Subject: Bomb disposal robot for police and army teams

Hello,

Our teams need a portable, tracked bomb disposal robot with an arm and cameras, driven by radio, so that nobody has to walk up to a suspect package. We expect to order 40 a year. It is a premium product: reliability comes before price.

Two people lift it into a van, so it may weigh 50 kg at most, ready to run. It has to pass through a 700 mm gap, climb ordinary stairs (170 mm rise, 290 mm going), do at least 3 km/h on paving and work for two hours on one charge, outdoors and in rain.

The arm must lift 5 kg at full reach, at least 0.9 m beyond the front of the machine, and 15 kg close in. It should get to 1.6 m above the ground and grip packages up to 140 mm wide. It will be knocked against door frames and must survive that.

The operator needs to see ahead, behind and what is being gripped, and to look round from at least 1.1 m up while driving. A stop button on the machine must cut all drive power even if one switching contact has stuck, but we want to keep the picture.

Our disruptor and X-ray holder sit on a flat rail 5.8 mm thick, with a 5.5 mm cross hole 6 mm above its lower edge. The robot must carry that rail on the arm. Two tools also need 24 V and a CAN bus from 4-pin M12 sockets.

The maker has its own machine shop and assembly hall. It buys in sheet metal, castings, forgings, mouldings, printed parts, gears, rubber, electronics and coatings from regular suppliers.

Regards,
Equipment procurement

---

**What the brief turns into**

- Stairs: step noses lie √(170² + 290²) = 336 mm apart. To rest on two steps at any moment, the running gear must be over 672 mm long.
- Gradient: at 50 kg, 30° of stairs takes 50 × 9.81 × sin 30.4° = 248 N of push.
- Arm: 5 kg at full reach sizes shoulder and elbow. 15 kg close in sizes the grip: at a friction of 0.5, two rubber pads need 15 × 9.81 / (2 × 0.5) = 147 N.
- Knocks: something must give before the gear teeth do.

**Choices weighed**

| Question | Options | Decision |
|---|---|---|
| Running on paving and stairs | Wheels alone; tracks alone; tracks with flippers and removable wheels | The third. Wheels alone drop between step noses. Tracks alone, at the same gearing, do 500 mm × 91 rpm = 2.7 km/h |
| Arm joints | Motor and gearhead in line with the pitch axis; motor in the arm's tube, driving a worm | The worm. The shoulder's motor alone is 105 mm long and would stick out of a 94 mm yoke |
| Overload | Shear pin; slipping cone | The cone. A sheared pin ends the mission |
| High camera | Mast on the hull; mast on the forearm | The forearm. On the deck it would stand in the arm's swing |

**Tracks, wheels and flippers**

The axles are 430 mm apart, and the flippers add 278 mm: 708 mm in all, enough for two noses. Each 250 W motor drives a rear axle through a 2:1 toothed belt. The track turns the front pulley. The flipper's belt rides half on that pulley and half on the front wheel's hub, so it carries the drive past the flipper's arm. All four 210 mm wheels are thus driven by two motors. They hold the tracks 19 mm off the paving and come off with hand nuts.

An eccentric rear carrier tensions the track, and a jack screw each flipper belt. Both flippers share one 17 mm shaft, so they can't move separately.

**Torque at each joint**

Masses of the arm's groups are estimates. With the arm level, the shoulder carries 9.81 × (5 × 1.415 + 1.1 × 1.30 + 5.6 × 0.93 + 2.7 × 0.70 + 4.4 × 0.27) = 165 N m.

| Joint | Needs, N m | Motor × gearing | Rated, N m |
|---|---|---|---|
| Drive, each side | 13 on the stairs' slope, on wheels | 11.5 × 2 | 22 |
| Flippers | 68, lifting half the robot | 8 × 14.0 | 110 |
| Turret | 29 on a 10° cross slope | 3.5 × 14.6 | 50 |
| Shoulder | 165 | 12 × 14.6 | 172 |
| Elbow | 78 | 6.2 × 14.0 | 85 |
| Wrist pitch | 18 | 1.9 × 15.7 | 28 |
| Wrist roll | 5, load 100 mm off axis | 3 × 48/17 | 8 |

The shoulder has only 4% in hand at its rating; its peak is 250 N m. The worms lose about half the power. Greased, they can't be trusted to lock, so the motor of each worm set has a spring brake. Three sizes of worm set serve five joints.

**The joint that gives way**

Each bronze wheel sits on a steel cone, pressed home by a disc spring. On the large set 11.4 kN acts on a mean radius of 22.4 mm at 5.1°: 0.1 × 11,400 × 0.0224 / sin 5.1° = 287 N m, just above the shoulder's peak. The angle sensor reads the axle, after the clutch, so a slip loses no position. The turret has the same set, so its clutch slips far above its motor's 80 N m peak.

The 50 × 2.4 mm lower arm tube must outlast a slip. At its eight screw holes, 287,000 N mm × 25 / 66,900 mm⁴ = 107 MPa across the section, under the 240 MPa yield of 6061-T6. The holes' edges see about three times the 76 MPa of the section without holes, 228 MPa. The screws' own load there has to be worked out, and repeated slips tested.

**Gripper**

A 1.5 mm lead screw drives parallel jaws that open to 160 mm. The motor's 2.6 N m, at 22% efficiency, gives 2,400 N at the nut. Near closed, the nut moves only 0.076 mm per millimetre of opening, so the jaws get 2,400 × 0.076 = 182 N, before friction in the pins. That is 1.2 times the 147 N at which 15 kg slips, where a friction grip is usually given twice. The grip motor needs a slower gearhead, for over 2 × 147 / 0.076 = 3,868 N at the nut; gearhead, screw, links and thrust bearings have to be worked out for it. The screw holds without power. A slip ring lets the wrist roll endlessly.

**Materials and processes at 40 a year**

| Pieces | Material | Process and what it asks |
|---|---|---|
| Hull sides, deck, belly | 6061, 5052 | Milled, laser-cut, bent; axle seats bored after welding |
| Gear housings, yoke, palm, jaws | 7075 | Milled from block; pockets with cutter radii |
| Arm and mast tubes | 6061 | Sawn; arm tubes bored for their spigots |
| Worm gears' axles, worms, clutch nuts | 42CrMo4 | Turned; worms hardened and ground |
| Worm wheels | Cast bronze | Bought from a gear cutter |
| Flipper shaft | 420 stainless | Tempered bar, ground |
| Flipper arms, finger links | 7075 | Laser-cut; links have reamed eyes |
| Hoods, guards, camera shell | PA12 | Printed from powder, no tooling |
| Tyres | Natural rubber | Pressed; 160 a year carry a mould |

Motors, bearings, belts, radios, cameras and battery are bought.

**Cables, power and the stop**

Two cables rise from the deck and loop round the shoulder. They run through hollow axles and, for part of the way, inside the tubes, which they enter and leave under screwed hoods with rubber bushes. The plugs of the shoulder's, elbow's and wrist's motors lie inside the tubes.

The 24 V, 20 Ah battery holds 480 Wh; two hours at 220 W take 440 Wh. Two contactors in series feed everything that moves, and the stop button drops both, with the precharge relay. One welded contactor can't keep the drives live, while cameras and radios stay on. Both hang on the button's one circuit, where a single stuck contact would hold them in. So the button has two contacts, linked in series: either one drops them. A short between its two wires would still defeat it, so they run in a PTFE cable tied to the hull's walls. The model that follows still lacks the stronger grip, the slipping roll gear, the lighter frame, the faster track drive and the button's second circuit; all five hold up its release.

**Building and servicing it**

Weld and bore the hull. Build the worm sets on the bench. Fit drives, electronics and flipper shaft, put on the tracks, flippers and wheels, then close the deck and put in the battery. The arm goes on from turret to gripper, its wires drawn in on the way; mast and antennas follow. With the arm's two plugs pulled, six M6 and four T-handle screws release the arm base and bare the fuses. The battery lid has eight M4 screws, so a battery change is slow.

**Check against the brief**

| Target | Verdict |
|---|---|
| 40 a year | Met: the tyre mould is the only large tool |
| 50 kg | Missed: the budget was 44 kg, the groups add up to about 50.3 kg. Wheels and battery (6.7 kg) come off for lifting. At least 0.3 kg, plus what other changes add, must be milled out of yoke, arm base and hull sides; their strength and the tipping limits have to be worked out again. As the arm's masses are estimates, the first robot has to be weighed |
| 700 mm gap | Met: 600 mm over the front wheels |
| Stairs | With the wheels off, tracks and flippers are long enough. The push suffices even on wheels (44 N m / 0.105 m = 419 N). Tipping on the slope, with the arm folded, has to be worked out, then tested |
| 3 km/h | Met on wheels, 3.6 km/h; missed on tracks alone, 2.7 km/h, which a trip with stairs needs. A 30-tooth motor pulley must replace the 26-tooth one (2.73 × 30 / 26 = 3.15 km/h), with belt and motor load worked out again |
| Two hours | Not shown: 8% is left, but the 220 W is an assumed mean. A mission's draw has to be worked out and measured; above 240 W the battery must grow |
| 5 kg, 0.9 m beyond the front | Reach met, 1.04 m past the lowered flippers. Lift isn't shown: the shoulder's 4% rests on estimated masses. If the weighed arm needs over 172 N m, its motor must grow. Tipping allows the lift only within 50° of ahead; all round it holds to 1 m from the turret, and, with the flippers up, only to 0.5 m ahead. These limits, and the flippers' torque as props, have to be worked out from weighed masses and tested; the buyer must say if that arc is enough |
| 15 kg close in | Missed until the grip is stronger. Then only with the gripper pointing down: held level, 15 × 9.81 × 0.315 = 46 N m beats the wrist's 28. The forearm must slope too: level, 15 × 9.81 × 0.57 = 84 N m plus its own weight beats the elbow's 85. To be tested |
| 1.6 m up | Met: 1.8 m |
| 140 mm packages | Met: 160 mm |
| Knocks | Missed at the wrist's roll, which has no clutch. The five worm gears have one each; slip torque depends on friction, to be tested. The roll gear must slip on its barrel, above the motor's 12 N m peak and below what its teeth and the motor's gearhead bear, yet still keep the barrel from sliding out with the gripper; this has to be worked out |
| Views | Met: front, rear, wrist and mast cameras; the mast's stands 1.3 m up when driving |
| Driven by radio | Command and video radios are fitted; range to be tested |
| Rain | Not shown: foam, O-rings and bushes seal hull, covers and cable entries, but the rear axles and, above the turret, the powered joints of arm and head rely on their bearings' seals. If a spray test lets water in there, they need shaft seals |
| Stop | Met on paper for one stuck contactor or one stuck contact in the button; to be tested. A short between the button's wires isn't covered: each contact must get its own monitored circuit and contactor |
| Tool rail and sockets | Met: 6 mm slot with an M5 cross screw, two sockets on the arm base, from which a tool's own lead must follow the arm outside. The buyer has yet to give the recoil; clamp and arm must be worked out for it, then tested |
| Cost | Not costed |

The computer works out the tipping moment from the joints' angles, the shoulder's current and its own tilt sensor, and stops reach and swing short of tipping. The mast turns with the forearm, so the operator has to correct the view by tilting.

design.py (build123d, millimetres) builds the pieces and their assembly, and ends with product, the parts list, where each made piece names the folder of its shop programs. Its other words: bodies: what moves as one, the first standing still; joins: how the copies of a body hold; joints: a tree, each at 0 in the pose drawn; stops: copies that meet at the end of a range; loops: pins that close a linkage; couples: gears, screws, belts and cables; rolls: how it runs on the floor; order: each copy with the way it comes from, and how far; show: about six seconds of the product at work; along: threaded on before the wire is fixed; yearly: how many are made in a year; spec: the ratings, loads, sizes and flows of such a product; drives: what moves each axis; tools: tool points with their payload; harnesses: wires and cables with their ends, holds and runs, cut to length. Part 1 of 6:

FILE: design.py
"""Portable bomb disposal robot: tracks, wheels and flippers, a five-axis arm with gripper, and a camera mast.

The robot faces +y. Each link has a frame of its own, with x along its pitch axis and y along the link.
"""

from collections import defaultdict
from contextlib import contextmanager
from dataclasses import dataclass
from functools import cache, partial
from math import acos, asin, atan2, copysign, cos, degrees, hypot, pi, radians, sin, sqrt, tan

from build123d import *


X, Y, Z = Vector(1, 0, 0), Vector(0, 1, 0), Vector(0, 0, 1)
CUT, KEEP = Mode.SUBTRACT, Mode.INTERSECT
SIDES = {"left": -1, "right": 1}

FLIPPER_RISE = 19
UPPER_ARM_RISE = 141
FOREARM_RISE = 30
HAND_RISE = -14
HAND_ROLL = 25
MAST_LEAN = 12
HEAD_LEAN = 4
CAMERA_TILT = -38
JAW_GAP, JAW_OPEN = 40, 160

# ---- Standard parts
CLEAR = {2: 2.4, 2.5: 2.9, 3: 3.4, 4: 4.5, 5: 5.5, 6: 6.6, 8: 9}
PITCH = {2: 0.4, 2.5: 0.45, 3: 0.5, 4: 0.7, 5: 0.8, 6: 1, 8: 1.25}
FINE = 1.5
CAP_HEAD = {2: 3.8, 2.5: 4.5, 3: 5.5, 4: 7, 5: 8.5, 6: 10, 8: 13}
HEX_KEY = {2: 1.5, 2.5: 2, 3: 2.5, 4: 3, 5: 4, 6: 5, 8: 6}
SLIP = 0.04  # off the shaft, in a located fit
TIGHT = 0.05  # on a bush that is pressed in
PRESS, PLASTIC_PRESS = 0.02, 0.08  # on a bearing ring or dowel that is pressed in
PIN_HOLE, RUBBER_GRIP = 0.1, 0.6  # a spring pin's hole is so much over size; a rubber bush so much over its hole
LEAD_IN, PANEL_PLAY, WASHER_T = 0.5, 0.4, 1.6
B6004, B6803, B6805, B6806 = (20, 42, 12), (17, 26, 5), (25, 37, 7), (30, 42, 7)
B6807, B6808, B71910, B6903, B32905 = (35, 47, 7), (40, 52, 7), (50, 72, 12), (17, 30, 7), (25, 42, 12)
B7900, B7001, B7002 = (10, 22, 6), (12, 28, 8), (15, 32, 9)
THRUST = (8, 16, 5)
FLANGE_CORD, FLANGE_GROOVE = 1.5, (3.8, 1.2)  # an O-ring under a flange; its groove: more in diameter, depth
TIE_MOUNT = (10, 7, 3)
GROMMET_D, YOKE_GROMMET_D, ACCESS_D, SOCKET_FLANGE, PLUG_RELIEF = 11, 13, 6.5, 4, 2.5
TRUNK_D, FOREARM_CABLE_D, HAND_CABLE_D = 8.5, 7.5, 5.5  # the bundles that grommets close round
COVER_GASKET_T, COVER_GAP = 0.5, 0.4  # flat rubber under a cover, free and squeezed
CLINCH_NUT = (8.7, 11, 4)  # M6: its hole, diameter and height

# ---- Hull
AXLE_Y, AXLE_Z = 215, 105
HULL_X, SIDE_T = 142, 8
INNER_X = HULL_X - SIDE_T
HULL_Y, KEEL_Z, BELLY_T, BELLY_R, BILGE = 290, 45, 3, 5, 35
FLOOR_Z = KEEL_Z + BELLY_T
WELD_LEDGE = 2
RIM_Z, DECK_T, LID_T = 177, 4, 3
GASKET_T, GASKET_GAP, GASKET_LIP, GASKET_BOSS = 1.5, 1, 1.5, 10  # lips and bosses stop the foam at a third of squeeze
LIP_Z = RIM_Z + GASKET_GAP
DECK_Z = LIP_Z + DECK_T
END_BAR_W, END_BAR_H, MID_BAR_W, MID_BAR_H, MID_BAR_Y = 12, 12, 30, 15, -123
END_BAR_Y = HULL_Y - BELLY_T - END_BAR_W / 2
LID_SEAM_Y = -126
RIM_X = HULL_X - SIDE_T / 2
BAR_SCREWS_X = (-70, 70)
DECK_SCREWS_Y, LID_SCREWS_Y = (-50, 50, 150, 250), (-250, -160)
DECK_SCREWS = [(s * RIM_X, y) for s in (-1, 1) for y in DECK_SCREWS_Y]
BOW_SCREWS, SEAM_SCREWS = [(x, END_BAR_Y) for x in BAR_SCREWS_X], [(-45, -132.5), (45, -132.5)]
LID_SCREWS = [(s * RIM_X, y) for s in (-1, 1) for y in LID_SCREWS_Y] + [(x, -y) for x, y in BOW_SCREWS] + SEAM_SCREWS
WING_SCREWS = [(x, -116) for x in (-108, -80, 80, 108)]
ANTENNAS = [(-131, -70), (131, -70)]
ANTENNA_BASE_H, WHIP_L = 74, 240
ARM_SOCKET, MAST_SOCKET, SOCKET_D, SOCKET_L = (104, -52), (-118, 60), 12, 9
TOOL_SOCKETS = [(-64, -70), (-10, -70)]
DRIVE_CAMERA_Z, DRIVE_CAMERA_D, DRIVE_CAMERA_L = 130, 20, 14
STOP_BUTTON, MAIN_SWITCH, SWITCH_D, SWITCH_L = (-114, 112), (114, 112), 16, 18
REFLECTOR_X, REFLECTOR_Z = 90, 166
TRAY_X, TRAY_Y, TRAY_T, RAIL_W, RAIL_H, RAIL_X = 128, (-70, 165), 3, 12, 10, 121
TRAY_Z = FLOOR_Z + RAIL_H + TRAY_T
TRAY_SCREWS_Y, RAIL_Y = (-20, 110), (-32, 122)
STANDOFF_H, STANDOFF_D, BOARD_T = 10, 4.2, 1.6
BOARD_Z = TRAY_Z - TRAY_T + STANDOFF_H
POWER_BOARD, POWER_BOARD_AT = (124, 106), (48, -12)
DRIVER_BOARD, DRIVER_BOARDS_AT = (90, 62), {"left": (-68, -36), "right": (-68, 34)}
BOARD_INSET = 4.5
COMPUTER, COMPUTER_AT = (100, 64, 26), (-56, 120)
RADIO, RADIOS_AT = (64, 44, 16), [(52, 66), (52, 128)]
BOX_EAR = 5
COMPUTER_SOCKETS = {"main": (-4, -22, 20.2, 6.1), "rear": (31, -22, 5.4, 4.6), "front": (-4, 22, 5.4, 4.6),
                    "Command": (38, -8, 6.6, 4.6), "Video": (38, 14, 6.6, 4.6),
                    "arm": (-34, -22, 6.6, 4.6)}  # x, y, length and width
RADIO_SOCKETS = ((-20, 0, 6.6, 4.6), (15, 0, 4.6, 4.6))
BATTERY, BATTERY_Y, BATTERY_Z, BATTERY_SOCKET = (186, 104, 108), -207, 62, (-18, 99)
BATTERY_SWITCH, BATTERY_KEY = (-38, 99), (5, 10, 22)  # its switch input; depth, width and height of its key slot

# ---- Running gear
TRACK_X, TRACK_W = 147, 50
TRACK_PITCH, PULLEY_TEETH, ROLLER_TEETH = 20, 25, 15  # T20 toothed belts
CORD_DEPTH, BELT_BACK, TOOTH_H, GUIDE_W, GUIDE_H = 1.4, 3, 5, 7, 7
PULLEY_R = PULLEY_TEETH * TRACK_PITCH / 2 / pi - CORD_DEPTH
ROLLER_R = ROLLER_TEETH * TRACK_PITCH / 2 / pi - CORD_DEPTH
FLIPPER_X, FLIPPER_W, FLIPPER_L, FLIPPER_T = 214, 30, 278.2, 8
HALF_PULLEY_W = 10.5
FLIPPER_SHAFT_D, FLIPPER_SHAFT_X, FLIPPER_HUB_L = 17, 269, 18
FLIPPER_HUB_X = FLIPPER_X - FLIPPER_T / 2
DRIVE_HUB_L, FLIPPER_HUB_FLOOR = 32, 13
FLIPPER_MOUNT_L, MOUNT_CIRCLE, MOUNT_FLOOR, MOUNT_PIN = DRIVE_HUB_L + 4, 76, 10, (4, 16, 7)
MOUNT_SCREW_ANGLES, MOUNT_DOWEL_ANGLES = (0, 82, 148, 212, 278), (24, 336)
TIP_BEARING_Z, TIP_TAKE_UP, TIP_WINDOW_END = 6, 3, 252  # the tip's axle slides 3 each way in its slot
TIP_AXLE_HALF = TIP_BEARING_Z + B6903[2]
WHEEL_D, WHEEL_W, RIM_D, LUGS, LUG_ANGLE, TREAD = 210, 70, 134, 20, 9, 6
TYRE_WALL, RIM_WALL, RIM_WEB, RIM_TAPER, RIM_FLANGE_Z, PULLEY_BORE = 2.2, 1.5, 2.5, 1.2, 66, 138
REAR_WHEEL_X, FRONT_WHEEL_X = 200, 230
HUB_SEAT, HUB_NOSE, HUB_END, HUB_D, HUB_THREAD, DRIVE_PINS = 12, 42, 53, 40, 36, [(-27, 0), (27, 0)]
NUT_DEPTH, NUT_PAD_T = 16.4, 6  # the hub's end squeezes the pad by a tenth
CARRIER_D, CARRIER_X, CARRIER_CIRCLE, FLANGE_T = 52, 180, 66, 5
CARRIER_THROW, CARRIER_SLOT = 2.5, 60  # the rear axle lies so far off its carrier's middle; arc of the slots
CARRIER_AT = (-AXLE_Y, AXLE_Z - CARRIER_THROW)
REAR_BEARINGS_X, REAR_AXLE_X, REAR_COLLAR_X = (136, 168), (106, 248), 183
STUB_D, STUB_X, STUB_CIRCLE, BUSH_D = 30, 190, 50, 20
FRONT_BEARINGS_X, HUB_BEARINGS_X = (154, 179), (221, 262)
MOTOR_Y, MOTOR_Z, MOTOR_X, MOTOR_CIRCLE = -118.3, {"left": 132, "right": 78}, 98, 40
BRACKET_T, BRACKET_SCREWS = 6, [(35, -16), (35, 16)]
BELT_X, BELT_W, BELT_T, SMALL_PULLEY_D, LARGE_PULLEY_D = 106, 25, 1.7, 40.2, 81.6  # 5M, 26 and 52 teeth: 530 N at 22 N m
GUARD_SCREWS = [(-45, 40), (-45, -40), (75, 0)]


@dataclass(frozen=True)
class WormSet:
    """One size of worm gear. z is the wheel's axis; the worm lies along y, its motor toward +y.

    A disc spring presses the wheel on the axle's cone, with 11.4, 8.6 or 5.3 kN. Greased, the three sizes slip at
    about 280, 170 and 60 N m, above their drives' peak. By DIN 3996, at 172, 110 and 28 N m their flanks bear 510,
    620 and 420 MPa, of 810 allowed for 1500 h, and their roots 51, 68 and 36 MPa in shear, of 100 allowed for good.
    """

    module: float
    teeth: int  # of the wheel; the worm has one start
    centre: float  # worm to wheel
    face: float  # of the wheel
    cone: tuple  # of the clutch, small and large end
    cone_grip: float  # the wheel's bore is so much under size, so that the spring drives it just to the worm's plane
    spring: tuple  # diameter, thickness, fitted height; free, they stand 4.3, 4.2 and 3.4
    small: tuple  # bearing in the housing
    large: tuple  # bearing in the cover
    back: float  # z of the housing's closed face
    top: float  # z of its open face
    cover_t: float
    radius: float
    room_d: float
    cover_screw: float
    cover_circle: float
    link_screw: float
    link_circle: float
    pin: tuple  # the two spring pins that drive the link: diameter, length, depth in the axle
    bore: float  # of the axle
    reach: float  # of the axle past the closed face
    worm_bearing: tuple
    span: float  # from the wheel to each worm bearing
    cap_thread: float
    nose: tuple  # its length, its reach past the worm, its corner radius
    collar: tuple  # diameter, y of its end
    tail: tuple  # the same, for the spigot in the tube
    well_d: float
    flange_d: float  # of the disc that carries the motor
    motor: tuple  # diameters of its pilot and shaft
    motor_screw: float
    motor_circle: float
    duct: tuple  # x and z of the hole that takes the angle board's lead through the collar, into the tube
    duct_start: tuple  # x and y of its start in the board's groove

    @property
    def outside(self):
        return self.top + self.cover_t

    @property
    def seat(self):
        """Where the next link bears on the large bearing."""
        return self.outside - LIP

    @property
    def helix(self):
        """The worm's lead angle."""
        return round(degrees(asin(self.module / (2 * self.centre - 1.005 * self.teeth * self.module))), 1)

    @property
    def lead(self):
        return pi * self.module / cos(radians(self.helix))

    @property
    def wheel_r(self):
        return self.teeth * self.lead / 2 / pi

    @property
    def rim_r(self):
        return round(self.wheel_r + 1.4 * self.module, 1)

    @property
    def worm_r(self):
        return self.centre - self.wheel_r

    @property
    def throat_r(self):
        return self.worm_r - self.module

    @property
    def journal(self):
        return round(self.worm_bearing[0] + PRESS / 2, 2)

    @property
    def tube_screws_y(self):
        return self.collar[1] + 12

    @property
    def tube_screws(self):
        return SHOULDER_TUBE_SCREWS if self is LARGE else TUBE_SCREWS


BACKLASH = 0.15
SHIM = 0.3  # peeled to set the preload of an axle's bearings
TANG = 0.4  # of the motor shaft's diameter
LIP, PILOT_H, CLUTCH_THREAD, CLUTCH_NUT_D, CLUTCH_NUT_H, CAP_L, TANG_L, SHAFT_L = 2, 2, 28, 38, 4.5, 8, 6, 16
LARGE = WormSet(module=2.5, teeth=31, centre=52, face=20, cone=(43, 46.6), spring=(56, 3, 3.3), small=B32905, large=B71910,
                back=-33, top=24, cover_t=5, radius=52, room_d=87, cover_screw=4, cover_circle=95, link_screw=5,
                link_circle=36, bore=16, reach=14, worm_bearing=B7002, span=25, cap_thread=34, nose=(44, 22, 22),
                collar=(58, 62), tail=(45.55, 112), well_d=29, flange_d=37, motor=(16, 12), motor_screw=4, motor_circle=27,
                pin=(6, 24, 10), duct=(36.3, -15.7), duct_start=(29.5, 9), cone_grip=0.06)
MEDIUM = WormSet(module=2, teeth=29, centre=39, face=16, cone=(33.2, 36), spring=(56, 2.5, 3), small=B6805, large=B6808,
                 back=-25, top=21, cover_t=3, radius=41.5, room_d=66, cover_screw=3, cover_circle=74, link_screw=4,
                 link_circle=30, bore=17.5, reach=18, worm_bearing=B7001, span=21, cap_thread=30, nose=(41.5, 21, 20),
                 collar=(49, 56), tail=(40.35, 100), well_d=25, flange_d=32, motor=(14, 10), motor_screw=3, motor_circle=23,
                 pin=(5, 16, 8), duct=(31, -17.6), duct_start=(29.4, 11), cone_grip=0.06)
SMALL = WormSet(module=1.5, teeth=33, centre=32.5, face=12, cone=(30.4, 34), spring=(45, 2.5, 3), small=B6805, large=B6807,
                back=-23, top=15, cover_t=3, radius=37.5, room_d=56, cover_screw=3, cover_circle=66, link_screw=4,
                link_circle=26, bore=16, reach=5, worm_bearing=B7900, span=17, cap_thread=24, nose=(32, 15, 10),
                collar=(45, 50), tail=(40.35, 90), well_d=20.5, flange_d=32, motor=(10, 6), motor_screw=2.5, motor_circle=19,
                pin=(4, 32, 9), duct=(24.5, -17.6), duct_start=(26, 13), cone_grip=0.04)
# Diameter and length of each worm gear's motor, with its gearhead, brake and drive
MOTORS = {"flipper": (32, 125), "turret": (37, 90), "shoulder": (40, 105), "elbow": (32, 100), "wrist": (26, 95)}
SENSOR_GROOVE, SENSOR_DEPTH, SENSOR_WASHER, SENSOR_T, SENSOR_LID = (45, 67), 7, 1.5, 1, (70, 1)
SENSOR_R, SENSOR_SCREWS, SENSOR_ARC, SENSOR_PLUG = 28, (135, 245), (112, 247), 114
MAGNET, AXLE_SEAL = (25, 50, 4), (25, 1.2)  # the magnet gives about 30 mT in the sensor's plane
DUCT_D, DUCT_FLOOR, DUCT_KNEE_Y, DUCT_WELL, FLUTE_W, SENSOR_LEAD_Z = 3.5, 1.85, 50, (6, 8), 4.4, 4
TUBE_SCREW, TUBE_SCREWS, SHOULDER_TUBE_SCREWS = 5, (45, 135, 225, 315), tuple(22.5 + 45 * k for k in range(8))
TUBE_PLAY, TUBE_LEAD_IN = 0.05, 0.3  # in a tube's bored end; retaining compound fills and seals it
MOTOR_FLANGE_T, FLANGE_SCREW_SUNK = 10, 0.4
GREASE_PLUG_Y, COLLAR_STEP = 18, (47, 51)
WRIST_EYE, WRIST_EYE_T = (-36, 66), 6
WRIST_CAP_SCREWS, WRIST_CAP_EAR = [(32.5, -27), (32.5, 32.5), (-39.5, 0)], 4.5

# ---- Arm
BASE_X, BASE_Y, BASE_TOP, BASE_WALL, BASE_BEVEL = 88, (-88, 212), 236, 4, 10
BASE_SCREWS = [(-80, -80), (80, -80), (-80, 10), (80, 60), (-80, 204), (80, 204)]
BASE_SCREW_SEAT = 44
LATCH_BAR_X, LATCH_BAR_T, LATCH_BAR_H, LATCH_FOOT, LATCH_PAD = 122, 16, 36, 6, 9
LATCH_SCREWS = [(x, z) for x in (18, 44) for z in (22, 44)]
TURRET_Y, TURRET_Z = 145, 198
TURRET_SEAL = (74, 2)  # O-ring, squeezed by a fifth
YOKE_SEAL, YOKE_SEAL_DEPTH = (57, 3), 1.5  # a greased O-ring under the yoke keeps rain off the turret's bearing
SHOULDER_AHEAD, SHOULDER_Z, YOKE_SCREWS_Z, YOKE_GAP = 25, 378, 247, 1
YOKE_IN, YOKE_OUT, YOKE_FOOT, YOKE_FLOOR, YOKE_SPLIT, YOKE_R, YOKE_Y = 34, 47, 248, 264, 325, 31, (-42, 46)
CHEEK_LAP, CHEEK_LAP_D, CHEEK_LAP_T = (10, 308), 80, 14
CHEEK_SCREWS, CHEEK_PINS = [(-10, 294), (32, 294), (-6, 315), (32, 315)], [(2, 304), (22, 304)]
UPPER_ARM_L, FOREARM_L = 530, 570
LOWER_TUBE, UPPER_TUBE = (50, 2.4), (45, 2.5)
LOWER_TUBE_END, UPPER_TUBE_START = 350, 285
TUBE_SEAL, TUBE_GROOVE_D, TUBE_GROOVE_Y = (42.5, 1.5), 42.8, (4, 6)  # O-ring between both tubes, below the slit
TUBE_SEAL_LEAD_IN = (46.5, 2)  # in the lower tube's mouth: diameter and length
TUBE_SLIT = 3.2  # in the lower tube, under the clamp
# The arm's cable enters and leaves each tube under a hood on its -z side: y of both mouths
UPPER_ARM_HOODS, FOREARM_HOODS = (199, 297), (150, 472)
FOREARM_TUBE_TURN = 30  # degrees, so that its hoods face the right drum and the wrist's cap
HOOD_L, HOOD_W, HOOD_WALL, HOOD_FRONT, HOOD_RISE, HOOD_KNEE = 48, 16, 2, 3.5, 7.5, 19
HOOD_FOOT, HOOD_SCREWS, HOOD_SCREWS_Y, PORT_W, PORT_Y = (38, 2.5), (57, 123), 21, 11, (14, 42)
CLAMP_L, CLAMP_D, CLAMP_SCREW_X, CLAMP_SCREWS_Y, CLAMP_LUG, SLIT, SLIT_FLOOR = 50, 56, -33, (12, 38), 10, 2, -8
FOREARM_X, FOREARM_START, FOREARM_SPIGOT_L = 32, 100, 44
DISC_X, ELBOW_DISC_D = (25, 34), 108
DRUM_D, DRUM_BORE, DRUM_CIRCLE, DRUM_FLOOR, DRUM_CAP_T = 76, 59, 67, 4, 3
LEFT_DRUM_X, RIGHT_DRUM_X, DRUM_FLUTES = (-67, -26), 84, 30
LEFT_DRUM_HUB_X, LEFT_DRUM_PORT, SET_SCREW_X = -43, (49, 0), -36.5
TOOL_ARM_X, TOOL_Y, TOOL_SCREWS = (LEFT_DRUM_X[0], -53), 116, [(108, 2), (124, 2)]
PLUG_X, PLUG_Y, PLUG_THREAD, RIGHT_DRUM_PORT = 62, -36, 24, (53, 0)
DRUM_SOCKET, DRUM_SOCKET_Z = (47, -12), 32
MAST_ARM_X, MAST_LINK_T, MAST_LINK_SCREWS = 65, 8, [(8, 90), (2, 68)]
MAST_PIVOT, MAST_X, MAST_FOLD, STOP_R, STOP_PIN = (30, 122), 31, 66, 12.5, 6
MAST_TUBE, MAST_TOP_TUBE = (32, 1.9), (28, 2)
MAST_FOOT_Z, MAST_COLLAR_Z, MAST_CLAMP_Z, HEAD_HINGE_Z, HEAD_SWING = (-20, 20), (80, 98), (172, 224), 254, 45
HINGE_X = (-18, 4, 18)
FRICTION_DISC, LEVER_THRUST, PIVOT_SPRING = (16, 36, 1), (6.1, 19, 4), (18, 2, 2.3)
NECK_FACE_X = HINGE_X[1] - FRICTION_DISC[2]

# ---- Head
NECK_D, NECK_Z, NECK_SOCKET_Z, NECK_FLAT = 55, (24, 84), 46, 25
SPINDLE_T, SPINDLE_CIRCLE, SPINDLE_BORE = 4, 45, 11
HEAD_GAP = 1
PAN_Z = NECK_Z[1] + SPINDLE_T + HEAD_GAP
HEAD_D, HEAD_X, HEAD_Y, HEAD_DEPTH, HEAD_WALL, PAN_LID_T = 92, (44, 88), 30, 44, 3, 4
TILT_Z, HEAD_TOP = 244, 288
HEAD_BEARINGS_Z, HEAD_GEAR_Z, HEAD_TEETH, HEAD_MOTOR_SEAT = (0, 10), 23, 63, 4
SPUR_MODULE, PINION_TEETH, SPUR_FACE, SPUR_HUB, PINION_BORE, PINION_KEY = 0.8, 17, 6, 8, 6, 2
SPINDLE_CLIP_Z = HEAD_GEAR_Z + SPUR_FACE
HEAD_CENTRES = SPUR_MODULE * (HEAD_TEETH + PINION_TEETH) / 2
HEAD_MOTOR_SCREWS = [(HEAD_CENTRES + 14, s * 9) for s in (-1, 1)]
PAN_LID_SCREWS = [(-29, -29), (-29, 29), (24, -33), (24, 33)]
TILT_FOOT_SCREWS = [(x, y) for x in (52, 78) for y in (-16, 16)]
TILT_FOOT_Z = PAN_Z + HEAD_DEPTH + PAN_LID_T
TILT_COVER_SCREWS = [(y, z) for y in (-25, 25) for z in (TILT_FOOT_Z + 6, TILT_Z - 45)] + [(0, HEAD_TOP - 6)]
HEAD_PORT = (68, 0)
HOME_SENSOR, HOME_R, HOME_GROOVE_W = (6, 6, 18.5), 19.5, 7  # the sensor's face is 0.5 from the gear
CAMERA_D, CAMERA_Y, CAMERA_WALL = 86, (-72, 82), 3
BEZEL_SEAL, BEZEL_SEAL_Z, BEZEL_SCREW_Z = (77, 2), -11, -5.5
BEZEL_LEAD_IN = (3, 18)  # for its O-ring, to ISO 3601-2: length and degrees
LAMP_D, LAMP_AT, LAMP_Y = 30, (-46, 32), (-58, 14)
ZOOM, ZOOM_Y, ZOOM_SCREWS_Y = (46, 88, 52), -14, (10, 50)

# ---- Wrist and gripper
WRIST_DISC_D, WRIST_DISC_X = 116, (-6, 4)
ROLL_X, WRIST_HALF, WRIST_Y, WRIST_WALL = -47, 41, (-44, 42), 3
WRIST_CORE_X, WRIST_STEP_Y, WRIST_CHEEK_Z, WRIST_ROUND = 36, 26, 28, 30
WRIST_SLOPE, WRIST_SLOPE_Z, WRIST_KEEL_Z = 40, -10, -35  # the slanted face under its back: degrees, upper and lower edge
NOSE_SCREWS, NOSE_LUG_R = [(x, z) for x in (-30.5, 30.5) for z in (-35, 35)], 5
NOSE_T, NOSE_END, ROLL_BEARINGS_Y = 4, 60, (35, 53)
ROLL_TEETH, ROLL_PLATE_Y, ROLL_PLATE_T = 48, 17, 3
SMALL_MOTOR_CIRCLE = 17
ROLL_CENTRES = SPUR_MODULE * (ROLL_TEETH + PINION_TEETH) / 2
ROLL_POSTS, ROLL_MOTOR_SCREWS = [(-16, 26), (-16, -26), (24, 25)], [(-ROLL_CENTRES, s * SMALL_MOTOR_CIRCLE / 2) for s in (-1, 1)]
SLIP_RING_D, SLIP_RING_L, SLIP_RING_SCREWS = 12.5, 14, [(0, -9.5), (0, 9.5)]
ROLL_CAN, ROLL_CAN_X, ROLL_SOCKET_X = (9, -38), (-59, 4), -44  # the motor, across the back of its gearhead
INDEX_SENSOR, INDEX_MAGNET, INDEX_R = (5, 6, 3.5), (3, 2), 9
WRIST_PLUG_THREAD, WRIST_PLUG_X = 36, -45
WRIST_BACK_T, WRIST_BACK_SCREWS = 3, [(x, z) for x in (-30, 30) for z in (-3, 35)]
WRIST_BOSS_D, WRIST_BOSS_Y, WRIST_BOSS_Z = 30, -59, (-9, 18)
WRIST_WINDOW, WRIST_BOSS_ROOM = (-25, 25, -6, 37, 8), (-11, 11, -6, 11, 4.5)  # under the cover, and in its boss
WRIST_HATCH, WRIST_HATCH_SCREWS, WRIST_HATCH_HOLE, WRIST_HATCH_DOWN = (50, 24, 1.5), [(-19, 0), (19, 0)], 16, 17
BARREL_D, BARREL_BORE, BARREL_Y, PALM_SPIGOT, PALM_SPIGOT_Y = 34, 23, (21, 128), 28, 114
GRIP_MOTOR_SCREWS = [(0, s * SMALL_MOTOR_CIRCLE / 2) for s in (-1, 1)]
PALM_Y, PALM_HALF, CORE_T, LINK_T, LINK_PLAY, PLATE_T = 142, 13, 12, 4, 0.2, 3
INNER_PIVOT, OUTER_PIVOT, FINGER_L, PULL_AT, PULL_L, NUT_PIN_X, PIN_D = (30, 148), (55, 141), 130, 50, 46, 12, 5
JAW_INSET, JAW_HEEL, JAW_Y, JAW_HALF, JAW_T, PAD_T = 16, -6, (3, 64), 14, 5, 2
TIP_Y, SCREW_D, SCREW_LEAD = (188, 208), 10, 1.5
PALM_SCREWS, TIP_SCREWS, PALM_OIL_HOLE = [(-13, 134), (13, 134)], [(-8, 201), (8, 201)], (0, 170)
LINK_EYE, LINK_SPACER_AT, GRIP_CENTRE = PIN_D + 0.05, 85, 315
EYE, EYE_Y, EYE_Z, EYE_BACK_T, GLAND_D = (84, 40), (-50, -2), 90, 4, 8
EYE_SCREWS = [(x, z) for x in (-22, 22) for z in (-15, 15)]
POST_W, POST_FOOT_SCREWS, POST_HEAD_SCREWS, POST_T = 14, (8, 20), (-40, -29), 6


# ---------------------------------------------------------------- Sketches and features


def polar(r, angle, about=(0, 0)):
    return (about[0] + r * cos(radians(angle)), about[1] + r * sin(radians(angle)))


def circle_of(d, count, start=0, about=(0, 0)):
    return [polar(d / 2, start + 360 * k / count, about) for k in range(count)]


def corners(size, inset):
    return [(sx * (size[0] / 2 - inset), sy * (size[1] / 2 - inset)) for sx in (-1, 1) for sy in (-1, 1)]


def level(axis, at):
    """The sketch plane square to an axis. Its coordinates are (y, z), (x, z) or (x, y)."""
    return Plane.YZ.offset(at) if axis == X else Plane.XZ.offset(-at) if axis == Y else Plane.XY.offset(at)


def outline(*points, bevel=False):
    """A closed sketch through (u, v) or (u, v, size); a size rounds or bevels that corner."""
    spans = []
    for before, here, after in zip(points[-1:] + points[:-1], points, points[1:] + points[:1]):
        p, size = Vector(*here[:2]), here[2] if len(here) > 2 else 0
        a, b = (Vector(*before[:2]) - p).normalized(), (Vector(*after[:2]) - p).normalized()
        half = radians(a.get_angle(b)) / 2
        back = size if bevel else size / tan(half)
        crown = p + (a + b).normalized() * (size / sin(half) - size) if size and not bevel else None
        spans.append((p + a * back, crown, p + b * back))
    with BuildSketch() as sketch:
        with BuildLine():
            for (start, crown, end), (following, _, _) in zip(spans, spans[1:] + spans[:1]):
                if crown is not None:
                    ThreePointArc(start, crown, end)
                elif start != end:
                    Line(start, end)
                if end != following:
                    Line(end, following)
        make_face()
    return sketch.sketch


def panel(u0, u1, v0, v1, r=0):
    return outline((u0, v0, r), (u1, v0, r), (u1, v1, r), (u0, v1, r))


def wrapped(*circles):
    """The sketch inside a band laid round circles (u, v, radius), given anticlockwise."""
    pairs = list(zip(circles, circles[1:] + circles[:1]))
    leaves = [degrees(atan2(b[1] - a[1], b[0] - a[0]) - acos((a[2] - b[2]) / hypot(b[0] - a[0], b[1] - a[1])))
              for a, b in pairs]
    with BuildSketch() as sketch:
        with BuildLine():
            for (a, b), arrive, leave in zip(pairs, leaves[-1:] + leaves[:-1], leaves):
                middle = arrive + (leave - arrive) % 360 / 2
                ThreePointArc(*(polar(a[2], angle, a) for angle in (arrive, middle, leave)))
                Line(polar(a[2], leave, a), polar(b[2], leave, b))
        make_face()
    return sketch.sketch


def arc_slot(about, r, start, sweep, width):
    with BuildSketch() as sketch:
        with BuildLine(mode=Mode.PRIVATE):
            path = CenterArc(about, r, start, sweep)
        SlotArc(path, width)
    return sketch.sketch


def pad(axis, sketch, start, end, mode=Mode.ADD):
    """Extrudes a sketch along an axis, between two levels."""
    extrude(level(axis, min(start, end)) * sketch, amount=abs(end - start), dir=axis, mode=mode)


def boss(axis, d, start, end, at=((0, 0),), mode=Mode.ADD):
    with BuildSketch() as sketch:
        with Locations(*at):
            Circle(d / 2)
    pad(axis, sketch.sketch, start, end, mode)


def holes(axis, d, start, end, at=((0, 0),)):
    boss(axis, d, start, end, at, CUT)


def hexagon(across, start, end, mode=Mode.ADD):
    with BuildSketch() as sketch:
        RegularPolygon(across / 2, 6, major_radius=False)
    pad(Z, sketch.sketch, start, end, mode)


def turned(*section, axis=Z, at=(0, 0), mode=Mode.ADD):
    """Revolves a section of (diameter, level) or (diameter, level, chamfer) about an axis."""
    origin = level(axis, 0).from_local_coords(at)
    radial = Y if axis == X else X
    sketch = outline(*[(p[0] / 2, *p[1:]) for p in section], bevel=True)
    revolve(Plane(origin, radial, radial.cross(axis)) * sketch, Axis(origin, axis), mode=mode)


def seat(axis, d, mouth, floor, at=(0, 0), lead=LEAD_IN):
    """A bore with a chamfer at its mouth."""
    inward = lead if floor > mouth else -lead
    turned((0, mouth), (d + 2 * lead, mouth), (d, mouth + inward), (d, floor), (0, floor), axis=axis, at=at, mode=CUT)


def countersunk(axis, screw, mouth, end, at):
    """Clearance holes for ISO 10642 screws."""
    for point in at:
        seat(axis, CLEAR[screw], mouth, end, point, (2.24 * screw - CLEAR[screw]) / 2)


def counterbored(axis, screw, mouth, floor, end, at):
    holes(axis, CLEAR[screw], mouth, end, at)
    holes(axis, CAP_HEAD[screw] + 0.7, mouth, floor, at)


def radial_place(angle, r, y, about=(0, 0)):
    """A place on a round piece that lies along y; its z points outward, at an angle from +x toward +z."""
    (x, z), (u, v) = polar(r, angle, about), polar(1, angle)
    return Location(Plane((x, y, z), x_dir=Y, z_dir=(u, 0, v)))


def radial_holes(d, angles, y, inner, outer, about=(0, 0)):
    with Locations(*[radial_place(angle, (inner + outer) / 2, y, about) for angle in angles]):
        Cylinder(d / 2, outer - inner, mode=CUT)


def flange_groove(axis, d, face, inward, at=(0, 0)):
    holes(axis, d + FLANGE_GROOVE[0], face, face + inward * FLANGE_GROOVE[1], [at])


def keyway(shaft, width, start, end, side=1):
    """A hub's DIN 6885 keyway, toward +x or -x."""
    pad(Z, panel(0, side * keyway_top(shaft, width), -width / 2, width / 2), start, end, CUT)


def keyway_top(shaft, width):
    return shaft / 2 + width / 2 - 0.2


def keyseat_floor(shaft, width):
    return shaft / 2 - width / 2 - 0.5


def keyseat(shaft, width, length, middle, side=1):
    """A shaft's DIN 6885 keyseat, toward +x or -x; length counts its round ends."""
    run = (length - width) / 2
    pad(X, wrapped((0, middle - run, width / 2), (0, middle + run, width / 2)), side * keyseat_floor(shaft, width),
        side * shaft, CUT)


def gear_sketch(module, teeth, backlash, helix=0):
    """Involute teeth of 20 degrees, with one tooth on +x."""
    pitch = module * teeth / 2 / cos(radians(helix))
    pressure = atan2(tan(radians(20)), cos(radians(helix)))
    base, root, tip = pitch * cos(pressure), pitch - 1.25 * module, pitch + module
    foot = max(base, root)

    def half(r):
        rolled = acos(min(base / r, 1))
        return degrees(pi / 2 / teeth - backlash / 2 / pitch + tan(pressure) - pressure - tan(rolled) + rolled)

    with BuildSketch() as sketch:
        with BuildLine():
            for k in range(teeth):
                at, step = 360 * k / teeth, 360 / teeth
                for side in (-1, 1):
                    ThreePointArc(*(polar(r, at + side * half(r)) for r in (foot, (foot + tip) / 2, tip)))
                    if foot > root:
                        Line(polar(root, at + side * half(foot)), polar(foot, at + side * half(foot)))
                ThreePointArc(*(polar(tip, at + side * half(tip)) for side in (-1, 0, 1)))
                ThreePointArc(*(polar(root, at + turn) for turn in (half(foot), step / 2, step - half(foot))))
        make_face()
    return sketch.sketch


# ---------------------------------------------------------------- Worm gears


def cover_screws(g, side=1):
    return [(side * x, y) for x, y in (polar(g.cover_circle / 2, angle) for angle in (50, 115, 180, 245, 310))]


def link_screws(g, about=(0, 0), start=30):
    return circle_of(g.link_circle, 6, start, about)


def link_pins(g, about=(0, 0)):
    return [polar(g.link_circle / 2, angle, about) for angle in (120, 240)]


def pin_holes(g, axis, start, end, about=(0, 0)):
    holes(axis, g.pin[0] + PIN_HOLE, start, end, link_pins(g, about))


def mount_pins():
    return [polar(MEDIUM.cover_circle / 2, angle) for angle in MOUNT_SCREW_ANGLES[1:]]


def sensor_screws(side=1):
    return [polar(side * SENSOR_R, angle) for angle in SENSOR_SCREWS]


def link_boss(g, axis, face, root, at=(0, 0)):
    """The boss by which a link centres on an axle and clamps its large bearing."""
    boss(axis, g.large[0] + 4, face, root, [at])
    seat(axis, g.large[0] + SLIP, face, face + (PILOT_H if root > face else -PILOT_H), at, 0.3)


def duct_line(g):
    """The corners of the way from the angle board's groove to the flute along the spigot."""
    (x, z), flute = g.duct, g.collar[1] + FLUTE_W / 2 + 0.5
    start = [(*g.duct_start, g.back + SENSOR_LEAD_Z), (x, DUCT_KNEE_Y, z)] if g is LARGE else [(x, g.duct_start[1], z)]
    return [Vector(point) for point in (*start, (x, flute, z))]


def duct_holes(g):
    """Mouth and end of each drilled hole; where two meet, each runs 1 past the corner."""
    *first, corner, flute = duct_line(g)
    return [(mouth, corner + (corner - mouth).normalized()) for mouth in (flute, *first)]


def lead_duct(g):
    """The angle board's lead stays inside: drilled through the collar, and fluted along the spigot"""
    (x, z), (u, v), (width, run) = g.duct, g.duct_start, DUCT_WELL
    pad(Z, wrapped((x, duct_line(g)[-1].Y, FLUTE_W / 2), (x, g.tail[1] + FLUTE_W, FLUTE_W / 2)), g.back, z + DUCT_FLOOR, CUT)
    if g is not LARGE:
        pad(Z, wrapped((u + 0.6, v - run, width / 2), (u, v, width / 2)), g.back, z + DUCT_FLOOR, CUT)
    for mouth, end in duct_holes(g):
        with Locations(Plane((mouth + end) / 2, z_dir=end - mouth)):
            Cylinder(DUCT_D / 2, (end - mouth).length, mode=CUT)


def worm_housing(g, side=1):
    nose, past, corner = g.nose
    r, far, worm = g.radius, g.centre + past, (g.centre, 0)
    bearing_end = g.span + g.worm_bearing[2]
    shoulder, tapped = g.back + LIP + g.small[2], g.back + SENSOR_DEPTH + 5
    floor, flange_seat = max(shoulder, tapped), g.tail[1] - MOTOR_FLANGE_T
    collar = [(g.collar[0], COLLAR_STEP[1]), COLLAR_STEP, (COLLAR_STEP[0], g.collar[1], 0.8)] if g is MEDIUM else [
        (*g.collar, 1)]
    flat = g.centre - g.cap_thread / 2 - 4.5
    chin = [(flat - 2 * (r - nose), -r, 20), (flat, -nose, 12)] if nose < r else []
    with BuildPart() as part:
        pad(Z, outline((-r, -r, r), *chin, (far, -nose), (far, r), (-r, r, r)), g.back, g.top)
        pad(Y, outline((-far, g.back), (far, g.back, corner), (far, g.top, corner), (-far, g.top)), -far, far, KEEP)
        turned((0, r), (g.collar[0], r), *collar, (g.tail[0], g.collar[1]), (*g.tail, 1), (0, g.tail[1]), axis=Y, at=worm)
        if g is SMALL:  # the eye that a tool's lead is clipped to
            pad(Z, outline(polar(r, 95), (*polar(r, 108), 9), polar(10, 42, WRIST_EYE), polar(10, 190, WRIST_EYE),
                           polar(WRIST_CAP_EAR, 180, WRIST_CAP_SCREWS[-1]), (0, 0)), g.top - WRIST_EYE_T, g.top)
            boss(Z, 20, g.top - WRIST_EYE_T, g.top, [WRIST_EYE])
            pad(Z, wrapped((-32, 33, 4.5), (-24, 39, 4.5), (*WRIST_EYE, 5)), g.top - WRIST_EYE_T, g.top, CUT)
            # A lug and three tapped holes for the wrist's cap
            pad(Z, wrapped((0, 0, r), (*WRIST_CAP_SCREWS[-1], WRIST_CAP_EAR)), g.back, g.top)
            holes(Z, 3, g.back, g.back + 8.5, WRIST_CAP_SCREWS)
        # Room for wheel and clutch, and the small bearing's seat
        seat(Z, g.room_d, g.top, floor, lead=1)
        if floor > shoulder:
            holes(Z, CLUTCH_NUT_D + 1, floor, shoulder)
        seat(Z, g.small[1] - PRESS, shoulder, g.back + LIP)
        holes(Z, g.small[1] - 5, g.back, 0)
        holes(Z, g.cover_screw, g.top, g.top - 2 * g.cover_screw - 3, cover_screws(g))
        if g is MEDIUM:
            holes(Z, MOUNT_PIN[0] + PIN_HOLE, g.top, g.top - MOUNT_PIN[2], mount_pins())
        # Worm bore, with the cap's thread at one end and the seat of the motor's flange at the other
        holes(Y, g.cap_thread, -nose, -bearing_end + 3, [worm])
        holes(Y, g.worm_bearing[1], -nose, bearing_end, [worm])
        holes(Y, g.well_d, 0, g.tail[1], [worm])
        holes(Y, g.flange_d - 2, flange_seat - 5, g.tail[1], [worm])
        seat(Y, g.flange_d, g.tail[1], flange_seat, worm)
        middle, sunk = flange_seat + MOTOR_FLANGE_T / 2, (2.24 * 3 - CLEAR[3]) / 2 + FLANGE_SCREW_SUNK
        for s in (-1, 1):
            seat(Z, CLEAR[3], s * g.tail[0] / 2, 0, (g.centre, middle), sunk)
            seat(X, CLEAR[3], g.centre + s * g.tail[0] / 2, g.centre, (middle, 0), sunk)
        radial_holes(TUBE_SCREW, g.tube_screws, g.tube_screws_y, g.well_d / 2 - 1, g.tail[0] / 2 + 1, worm)
        if g is LARGE:
            seat(Z, 5, g.back, 0, (g.centre, GREASE_PLUG_Y), 0.62 * 5)
        # Groove for the angle board, with its lid's rebate and a way out for its lead
        inner, outer = SENSOR_GROOVE
        deep = g.back + SENSOR_DEPTH
        turned((inner, g.back), (outer, g.back), (outer, deep), (inner, deep), mode=CUT)
        holes(Z, SENSOR_LID[0], g.back, g.back + SENSOR_LID[1])
        holes(Z, 2, deep, floor + 1, [(side * x, y) for x, y in sensor_screws(side)])
        lead_duct(g)
        if side < 0:
            mirror(about=Plane.YZ, mode=Mode.REPLACE)
    return part.part


def o_ring_z(g):
    return g.top - 3.5


def worm_cover(g):
    spigot, groove, low = g.room_d - 0.1, g.room_d - 2.4, min(g.top - 7, g.seat - g.large[2])
    ring = o_ring_z(g)
    with BuildPart() as part:
        turned((g.large[1], low, LEAD_IN), (spigot, low, LEAD_IN), (spigot, ring - 1), (groove, ring - 1),
               (groove, ring + 1), (spigot, ring + 1), (spigot, g.top), (2 * g.radius + 2, g.top),
               (2 * g.radius + 2, g.outside, LEAD_IN), (g.large[1] - 4, g.outside), (g.large[1] - 4, g.seat + SHIM),
               (g.large[1], g.seat + SHIM))
        countersunk(Z, g.cover_screw, g.outside, g.top, cover_screws(g))
        if g is MEDIUM:
            holes(Z, MOUNT_PIN[0] + PIN_HOLE, g.top, g.outside, mount_pins())
    return part.part


def worm_axle(g):
    end, head, collar = g.back - g.reach, g.seat + PILOT_H, g.seat - g.large[2]
    shoulder, journal = g.back + LIP + g.small[2], g.large[0] + PRESS
    mouth = [(25, head, LEAD_IN), (25, -2), (g.bore, -8)] if g is LARGE else [(g.bore, head, LEAD_IN)]
    with BuildPart() as part:
        turned((g.bore, end, LEAD_IN), (g.small[0], end, LEAD_IN), (g.small[0], shoulder),
               (CLUTCH_THREAD, shoulder, LEAD_IN), (CLUTCH_THREAD, -g.face / 2 + 2),
               (g.cone[0] + 2 * (g.cone[1] - g.cone[0]) / g.face, -g.face / 2 + 2), (g.cone[1], g.face / 2),
               (g.cone[1], collar - 2), (g.large[0] + 3, collar - 2), (g.large[0] + 3, collar), (journal, collar),
               (journal, head, LEAD_IN), *mouth)
        holes(Z, g.link_screw, head, head - 2 * g.link_screw - 3, link_screws(g))
        pin_holes(g, Z, head, head - g.pin[2])
        if g is MEDIUM:  # for the screw that pins the left drum
            holes(Y, 8.05, -g.small[0], 0, [(0, SET_SCREW_X)])
    return part.part


def worm_rack(g, z):
    """The worm's section at z from the wheel's middle plane, as a rack: its shift, pressure angle and backlash."""
    m, flank, hob = g.module, tan(radians(20)), g.worm_r + 1.25 * g.module
    near = max(g.centre - g.rim_r, sqrt(max(g.throat_r**2 - z**2, 0)))
    far = sqrt((g.worm_r + m) ** 2 - z**2)
    middle, rise = (near + far) / 2, hob - sqrt(hob**2 - z**2)
    slope = flank * middle / hypot(middle, z)
    thinner = (hypot(middle, z) - g.worm_r) * flank + (g.worm_r - middle) * slope
    skew = max(abs(g.lead * atan2(z, u) / 2 / pi - z * tan(radians(g.helix))) for u in (near, far))
    return rise / m, degrees(atan2(slope, 1)), BACKLASH + 2 * (rise * slope - thinner + skew)


def wheel_gap(g, z):
    """The outline of the tooth gap that this rack generates."""
    shift, pressure, backlash = worm_rack(g, z)
    pitch, angle = g.wheel_r, radians(pressure)
    root, twist = pitch + (shift - 1.25) * g.module, degrees(z * tan(radians(g.helix)) / pitch)

    def point(r, side):
        rolled = acos(min(pitch * cos(angle) / r, 1))
        half = (g.lead / 4 - shift * g.module * tan(angle) + backlash / 2) / pitch + tan(rolled) - rolled - tan(angle) + angle
        return Vector(*polar(r, twist + side * degrees(half)), z)

    left, right = ([point(root + (g.rim_r + 0.5 - root) * k / 5, side) for k in range(6)] for side in (-1, 1))
    return Wire([Edge.make_spline(left, parameters=list(range(6))), Edge.make_line(left[-1], right[-1]),
                 Edge.make_spline(right[::-1], parameters=list(range(6))), Edge.make_line(right[0], left[0])])


@cache
def make_worm_wheel(g):
    """From a gear cutter, plunge-hobbed: its teeth wrap the worm and touch it along lines. Its cone is the overload clutch."""
    gap = Solid.make_loft([wheel_gap(g, (g.face / 2 + 0.2) * k / 4) for k in range(-4, 5)])
    small, large = (d - g.cone_grip for d in g.cone)
    with BuildPart() as part:
        turned((small, -g.face / 2), (2 * g.rim_r, -g.face / 2), (2 * g.rim_r, g.face / 2), (large, g.face / 2))
        Torus(g.centre, g.throat_r, mode=CUT)
        with PolarLocations(0, g.teeth, 180 / g.teeth):
            add(gap, mode=CUT)
    return part.part


def worm_end(g):
    return g.tail[1] - SHAFT_L + TANG_L - 0.5


def worm_blank(g):
    journal, tip, root = g.journal, 2 * (g.worm_r + g.module), 2 * (g.worm_r - 1.25 * g.module) - 0.2
    thread, bearing_end, stem = g.span - 5, g.span + g.worm_bearing[2], g.worm_bearing[0] - 0.4
    with BuildPart() as part:
        turned((0, -bearing_end), (journal, -bearing_end, LEAD_IN), (journal, -g.span), (root, -g.span),
               (root, -thread), (tip, -thread), (tip, thread), (root, thread), (root, g.span), (g.worm_bearing[0], g.span),
               (g.worm_bearing[0], bearing_end), (stem, bearing_end + 1), (stem, worm_end(g), LEAD_IN), (0, worm_end(g)))
    return part.part


def worm(g):
    """One start, right-handed, with a slot for the motor's tang."""
    root, over = g.worm_r - 1.25 * g.module, g.worm_r + 1.2 * g.module
    narrow, wide = (g.lead / 4 + (r - g.worm_r) * tan(radians(20)) for r in (root, over))
    turns = int((g.span - 5) / g.lead + 1.5)
    gap = Plane.XZ * outline((root, -narrow), (over, -wide), (over, wide), (root, narrow))
    groove = sweep(gap, Helix(g.lead, g.lead, g.worm_r), is_frenet=True)
    with BuildPart() as part:
        add(worm_blank(g))
        for k in range(-turns, turns):
            add(Pos(0, 0, k * g.lead) * groove, mode=CUT)
        tang_slot(g.motor[1], worm_end(g), worm_end(g) - TANG_L)
    return part.part


def tang_gap(shaft):
    return TANG * shaft + 0.1


def tang_slot(shaft, mouth, floor):
    half = tang_gap(shaft) / 2
    pad(Z, panel(-2 * shaft, 2 * shaft, -half, half), mouth, floor, CUT)


def worm_cap(g):
    """Screwed in with a pin spanner; it preloads the worm's bearings."""
    relief = g.worm_bearing[1] - 4
    with BuildPart() as part:
        turned((0, 1), (relief, 1), (relief, 0), (g.cap_thread, 0, 1), (g.cap_thread, CAP_L, 1), (0, CAP_L))
        holes(Z, 3.2, CAP_L, CAP_L - 4, circle_of(g.cap_thread / 2, 2))
    return part.part


def motor_flange(g):
    """Screwed to the motor's face, it goes into the housing's tail after the worm"""
    d = g.flange_d - SLIP
    with BuildPart() as part:
        turned((g.motor[0], 0, 0.3), (d, 0, 0.3), (d, MOTOR_FLANGE_T, 0.3), (g.motor[0], MOTOR_FLANGE_T, 0.3))
        holes(Z, CLEAR[g.motor_screw], 0, MOTOR_FLANGE_T, circle_of(g.motor_circle, 4, 45))
        for axis in (X, Y):
            holes(axis, 3, -d, d, [(0, MOTOR_FLANGE_T / 2)])
    return part.part


@cache
def make_large_motor_flange():
    return motor_flange(LARGE)


@cache
def make_medium_motor_flange():
    return motor_flange(MEDIUM)


@cache
def make_small_motor_flange():
    return motor_flange(SMALL)


@cache
def make_large_housing():
    return worm_housing(LARGE)


@cache
def make_medium_housing():
    return worm_housing(MEDIUM)


@cache
def make_small_housing():
    return worm_housing(SMALL, side=-1)


@cache
def make_large_cover():
    return worm_cover(LARGE)


@cache
def make_medium_cover():
    return worm_cover(MEDIUM)


@cache
def make_small_cover():
    return worm_cover(SMALL)


@cache
def make_large_axle():
    return worm_axle(LARGE)


@cache
def make_medium_axle():
    return worm_axle(MEDIUM)


@cache
def make_small_axle():
    return worm_axle(SMALL)


@cache
def make_large_worm():
    return worm(LARGE)


@cache
def make_medium_worm():
    return worm(MEDIUM)


@cache
def make_small_worm():
    return worm(SMALL)


@cache
def make_large_worm_cap():
    return worm_cap(LARGE)


@cache
def make_medium_worm_cap():
    return worm_cap(MEDIUM)

@cache
def make_small_worm_cap():
    return worm_cap(SMALL)


@cache
def make_clutch_nut():
    """Lower than any stock nut. A pin spanner sets the clutch with it, and thread lock keeps it"""
    with BuildPart() as part:
        turned((CLUTCH_THREAD, 0), (CLUTCH_NUT_D, 0), (CLUTCH_NUT_D, CLUTCH_NUT_H), (CLUTCH_THREAD, CLUTCH_NUT_H))
        holes(Z, 5.2, 0, 2, circle_of(CLUTCH_NUT_D, 4, 45))
    return part.part


@cache
def make_sensor_lid():
    with BuildPart() as part:
        boss(Z, SENSOR_LID[0] - 0.4, 0, SENSOR_LID[1])
        holes(Z, MAGNET[0] + 0.6, 0, SENSOR_LID[1])
    return part.part


@cache
def make_angle_board():
    with BuildPart() as part:
        pad(Z, arc_slot((0, 0), SENSOR_R, -SENSOR_ARC[1], SENSOR_ARC[1] - SENSOR_ARC[0], 10), 0, SENSOR_T)
        holes(Z, 2.2, 0, SENSOR_T, [(x, -y) for x, y in sensor_screws()])
    return part.part


# ---------------------------------------------------------------- Hull


def hull_section(inset, r=0):
    """Corners of the hull's side view, so far inside the belly's skin."""
    end, keel, bilge = HULL_Y - inset, KEEL_Z + inset, BILGE - inset * (1 - tan(radians(22.5)))
    return [(-end, LIP_Z), (-end, keel + bilge, r), (bilge - end, keel, r), (end - bilge, keel, r),
            (end, keel + bilge, r), (end, LIP_Z)]


def mount_holes(angles):
    """Places on the right side, round the flipper's shaft."""
    return [polar(MOUNT_CIRCLE / 2, 90 + angle, (AXLE_Y, AXLE_Z)) for angle in angles]


def hull_side(name):
    """Its outer face is x = 0. The axles' seats are bored in line, and its holes tapped, once the hull is welded."""
    inside, skin = -SIDES[name] * SIDE_T, -SIDES[name] * 2
    rear, front = CARRIER_AT, (AXLE_Y, AXLE_Z)
    with BuildPart() as part:
        pad(X, outline(*hull_section(-WELD_LEDGE, 9)), 0, inside)
        pad(X, panel(-2 * HULL_Y, 2 * HULL_Y, RIM_Z, LIP_Z), -SIDES[name] * GASKET_LIP, inside, CUT)
        for y0, y1 in ((-176, -100), (-37, 67), (79, 169)):
            pad(X, panel(y0, y1, FLOOR_Z + 6, RIM_Z - 16, 10), skin, inside, CUT)
        for y0, y1 in ((-282, -258), (258, 282)):
            pad(X, panel(y0, y1, AXLE_Z - 22, RIM_Z - 16, 10), skin, inside, CUT)
        for d, at in ((CARRIER_D, rear), (STUB_D, front)):
            holes(X, d, 0, inside, [at])
            flange_groove(X, d, 0, -SIDES[name], at)
        holes(X, 5, 0, inside, circle_of(CARRIER_CIRCLE, 4, 45, rear) + circle_of(STUB_CIRCLE, 4, 45, front))
        holes(X, 5, 0, inside, [(y, AXLE_Z + z) for y, z in GUARD_SCREWS])
        holes(X, 6, 0, inside, [(MOTOR_Y + y, MOTOR_Z[name] + z) for y, z in BRACKET_SCREWS])
        holes(Z, 4, RIM_Z, RIM_Z - 12, [(inside / 2, y) for y in DECK_SCREWS_Y + LID_SCREWS_Y])
        if name == "right":
            holes(X, CLEAR[6], 0, inside, mount_holes(MOUNT_SCREW_ANGLES))
            holes(X, 6 - PRESS, 0, inside, mount_holes(MOUNT_DOWEL_ANGLES))
    return part.part


@cache
def make_left_hull_side():
    return hull_side("left")


@cache
def make_right_hull_side():
    return hull_side("right")


@cache
def make_belly():
    with BuildPart() as part:
        pad(X, outline(*hull_section(0, BELLY_R + BELLY_T), *hull_section(BELLY_T, BELLY_R)[::-1]), -INNER_X, INNER_X)
        holes(Y, DRIVE_CAMERA_D + PANEL_PLAY, -HULL_Y, HULL_Y, [(0, DRIVE_CAMERA_Z)])
        holes(Y, SWITCH_D + PANEL_PLAY, -HULL_Y, 0, [STOP_BUTTON, MAIN_SWITCH])
    return part.part


@cache
def make_end_bar():
    with BuildPart() as part:
        pad(X, panel(-END_BAR_W / 2, END_BAR_W / 2, -END_BAR_H, 0), -INNER_X, INNER_X)
        holes(Z, 4, 0, -9.5, [(x, 0) for x in BAR_SCREWS_X])
    return part.part


@cache
def make_middle_bar():
    with BuildPart() as part:
        pad(X, panel(-MID_BAR_W / 2, MID_BAR_W / 2, -MID_BAR_H, 0), -INNER_X, INNER_X)
        for d, depth, points in ((6, 12.5, WING_SCREWS), (4, 9.5, SEAM_SCREWS)):
            holes(Z, d, 0, -depth, [(x, y - MID_BAR_Y) for x, y in points])
    return part.part


@cache
def make_tray_rail():
    with BuildPart() as part:
        pad(Y, panel(-RAIL_W / 2, RAIL_W / 2, 0, RAIL_H), *RAIL_Y)
        holes(Z, 4, 0, RAIL_H, [(0, y) for y in TRAY_SCREWS_Y])
    return part.part


def board_screws(size, at):
    return [(at[0] + x, at[1] + y) for x, y in corners(size, BOARD_INSET)]


def box_screws(size, at=(0, 0)):
    return [(at[0] + s * (size[0] / 2 + BOX_EAR), at[1]) for s in (-1, 1)]


def standoffs():
    return board_screws(POWER_BOARD, POWER_BOARD_AT) + [
        point for at in DRIVER_BOARDS_AT.values() for point in board_screws(DRIVER_BOARD, at)]


def tray_screws():
    return [(s * RAIL_X, y) for s in (-1, 1) for y in TRAY_SCREWS_Y]


@cache
def make_tray():
    with BuildPart() as part:
        pad(Z, panel(-TRAY_X, TRAY_X, *TRAY_Y, 5), 0, TRAY_T)
        for size, (x, y) in ((POWER_BOARD, POWER_BOARD_AT), (COMPUTER, COMPUTER_AT), *((RADIO, at) for at in RADIOS_AT),
                             *((DRIVER_BOARD, at) for at in DRIVER_BOARDS_AT.values())):
            u, v = corners(size, 10)[-1]
            pad(Z, panel(x - u, x + u, y - v, y + v, 5), 0, TRAY_T, CUT)
        holes(Z, CLEAR[4], 0, TRAY_T, tray_screws())
        holes(Z, STANDOFF_D, 0, TRAY_T, standoffs())
        holes(Z, 3, 0, TRAY_T, box_screws(COMPUTER, COMPUTER_AT) + [p for at in RADIOS_AT for p in box_screws(RADIO, at)])
    return part.part


def bare_board(size):
    with BuildPart() as part:
        pad(Z, panel(-size[0] / 2, size[0] / 2, -size[1] / 2, size[1] / 2, 2), 0, BOARD_T)
        holes(Z, 3.2, 0, BOARD_T, corners(size, BOARD_INSET))
    return part.part


@cache
def make_power_board():
    return bare_board(POWER_BOARD)


@cache
def make_driver_board():
    return bare_board(DRIVER_BOARD)


@cache
def make_hull_gasket():
    """Closed-cell foam, inside the hull's lip"""
    side, end, bar = HULL_X - GASKET_LIP - 0.3, HULL_Y - BELLY_T - 0.3, END_BAR_Y - END_BAR_W / 2
    with BuildPart() as part:
        pad(Z, panel(-side, side, -end, end, 2), 0, GASKET_T)
        for y0, y1 in ((-bar, MID_BAR_Y - MID_BAR_W / 2), (MID_BAR_Y + MID_BAR_W / 2, bar)):
            pad(Z, panel(1 - INNER_X, INNER_X - 1, y0, y1, 3), 0, GASKET_T, CUT)
        for s in SIDES.values():
            for y in DECK_SCREWS_Y + LID_SCREWS_Y:
                pad(Z, wrapped((s * RIM_X, y, CLEAR[4] / 2), (s * HULL_X, y, CLEAR[4] / 2)), 0, GASKET_T, CUT)
        holes(Z, CLEAR[4], 0, GASKET_T, [(x, y) for x, y in BOW_SCREWS + LID_SCREWS if abs(x) < RIM_X])
        holes(Z, CLEAR[6], 0, GASKET_T, WING_SCREWS)
    return part.part


@cache
def make_deck():
    edge, hatch = HULL_X + WELD_LEDGE, BASE_X - 18
    with BuildPart() as part:
        pad(Z, panel(-edge, edge, LID_SEAM_Y, HULL_Y + WELD_LEDGE, 3), 0, DECK_T)
        pad(Z, outline((-hatch, BASE_Y[0] + 5, 8), (hatch, BASE_Y[0] + 5, 8), (hatch, BASE_Y[1] - 12, 8),
                       (-60, BASE_Y[1] - 12, 8), (-80, 190, 4), (-80, 36, 4), (-hatch, 26, 4)), 0, DECK_T, CUT)
        holes(Z, CLEAR[4], 0, DECK_T, DECK_SCREWS + BOW_SCREWS)
        holes(Z, CLEAR[6], 0, DECK_T, WING_SCREWS)
        holes(Z, CLINCH_NUT[0], 0, DECK_T, BASE_SCREWS)
        holes(Z, SOCKET_D, 0, DECK_T, ANTENNAS)
        holes(Z, SOCKET_D + PANEL_PLAY, 0, DECK_T, [ARM_SOCKET, MAST_SOCKET])
    return part.part


@cache
def make_battery_lid():
    edge = HULL_X + WELD_LEDGE
    with BuildPart() as part:
        pad(Z, panel(-edge, edge, -HULL_Y - WELD_LEDGE, LID_SEAM_Y - 1, 3), 0, LID_T)
        holes(Z, CLEAR[4], 0, LID_T, LID_SCREWS)
    return part.part


@cache
def make_battery_cradle():
    """z = 0 is the battery's underside. A flared rim leads the battery in, and a key takes it one way round"""
    x, y, wall, foot = BATTERY[0] / 2 + 0.4, BATTERY[1] / 2 + 0.4, 2.5, FLOOR_Z - BATTERY_Z
    waist, rim, flare, (deep, wide, high) = 22, 29, 3, BATTERY_KEY

    def mouth(z, more):
        return level(Z, z) * panel(-x - more, x + more, -y - more, y + more, 3 + more)

    with BuildPart() as part:
        pad(X, outline((-y - wall, waist), (-y - wall, -2), (-y + 12, foot), (y + wall, foot), (y + wall, waist)),
            -x - wall, x + wall)
        loft([mouth(waist, wall), mouth(rim, flare + 1.2)])
        loft([mouth(waist, 0), mouth(rim, flare)], mode=CUT)
        pad(Z, panel(-x, x, -y, y, 3), 0, waist, CUT)
        for s in (-1, 1):
            pad(Z, panel(s * 4, s * (x - 6), -y + 16, y - 6, 6), foot, 0, CUT)
        pad(X, outline((1 - wide / 2, 0), (wide / 2 - 1, 0), (wide / 2 - 1, high - 4, 3), (1 - wide / 2, high - 4, 3),
                       bevel=True), x - deep + 1, x)
    return part.part


@cache
def make_battery_pad():
    """The lid squeezes it by a third"""
    with BuildPart() as part:
        pad(Z, panel(-70, 70, -35, 35, 5), 0, 12)
    return part.part
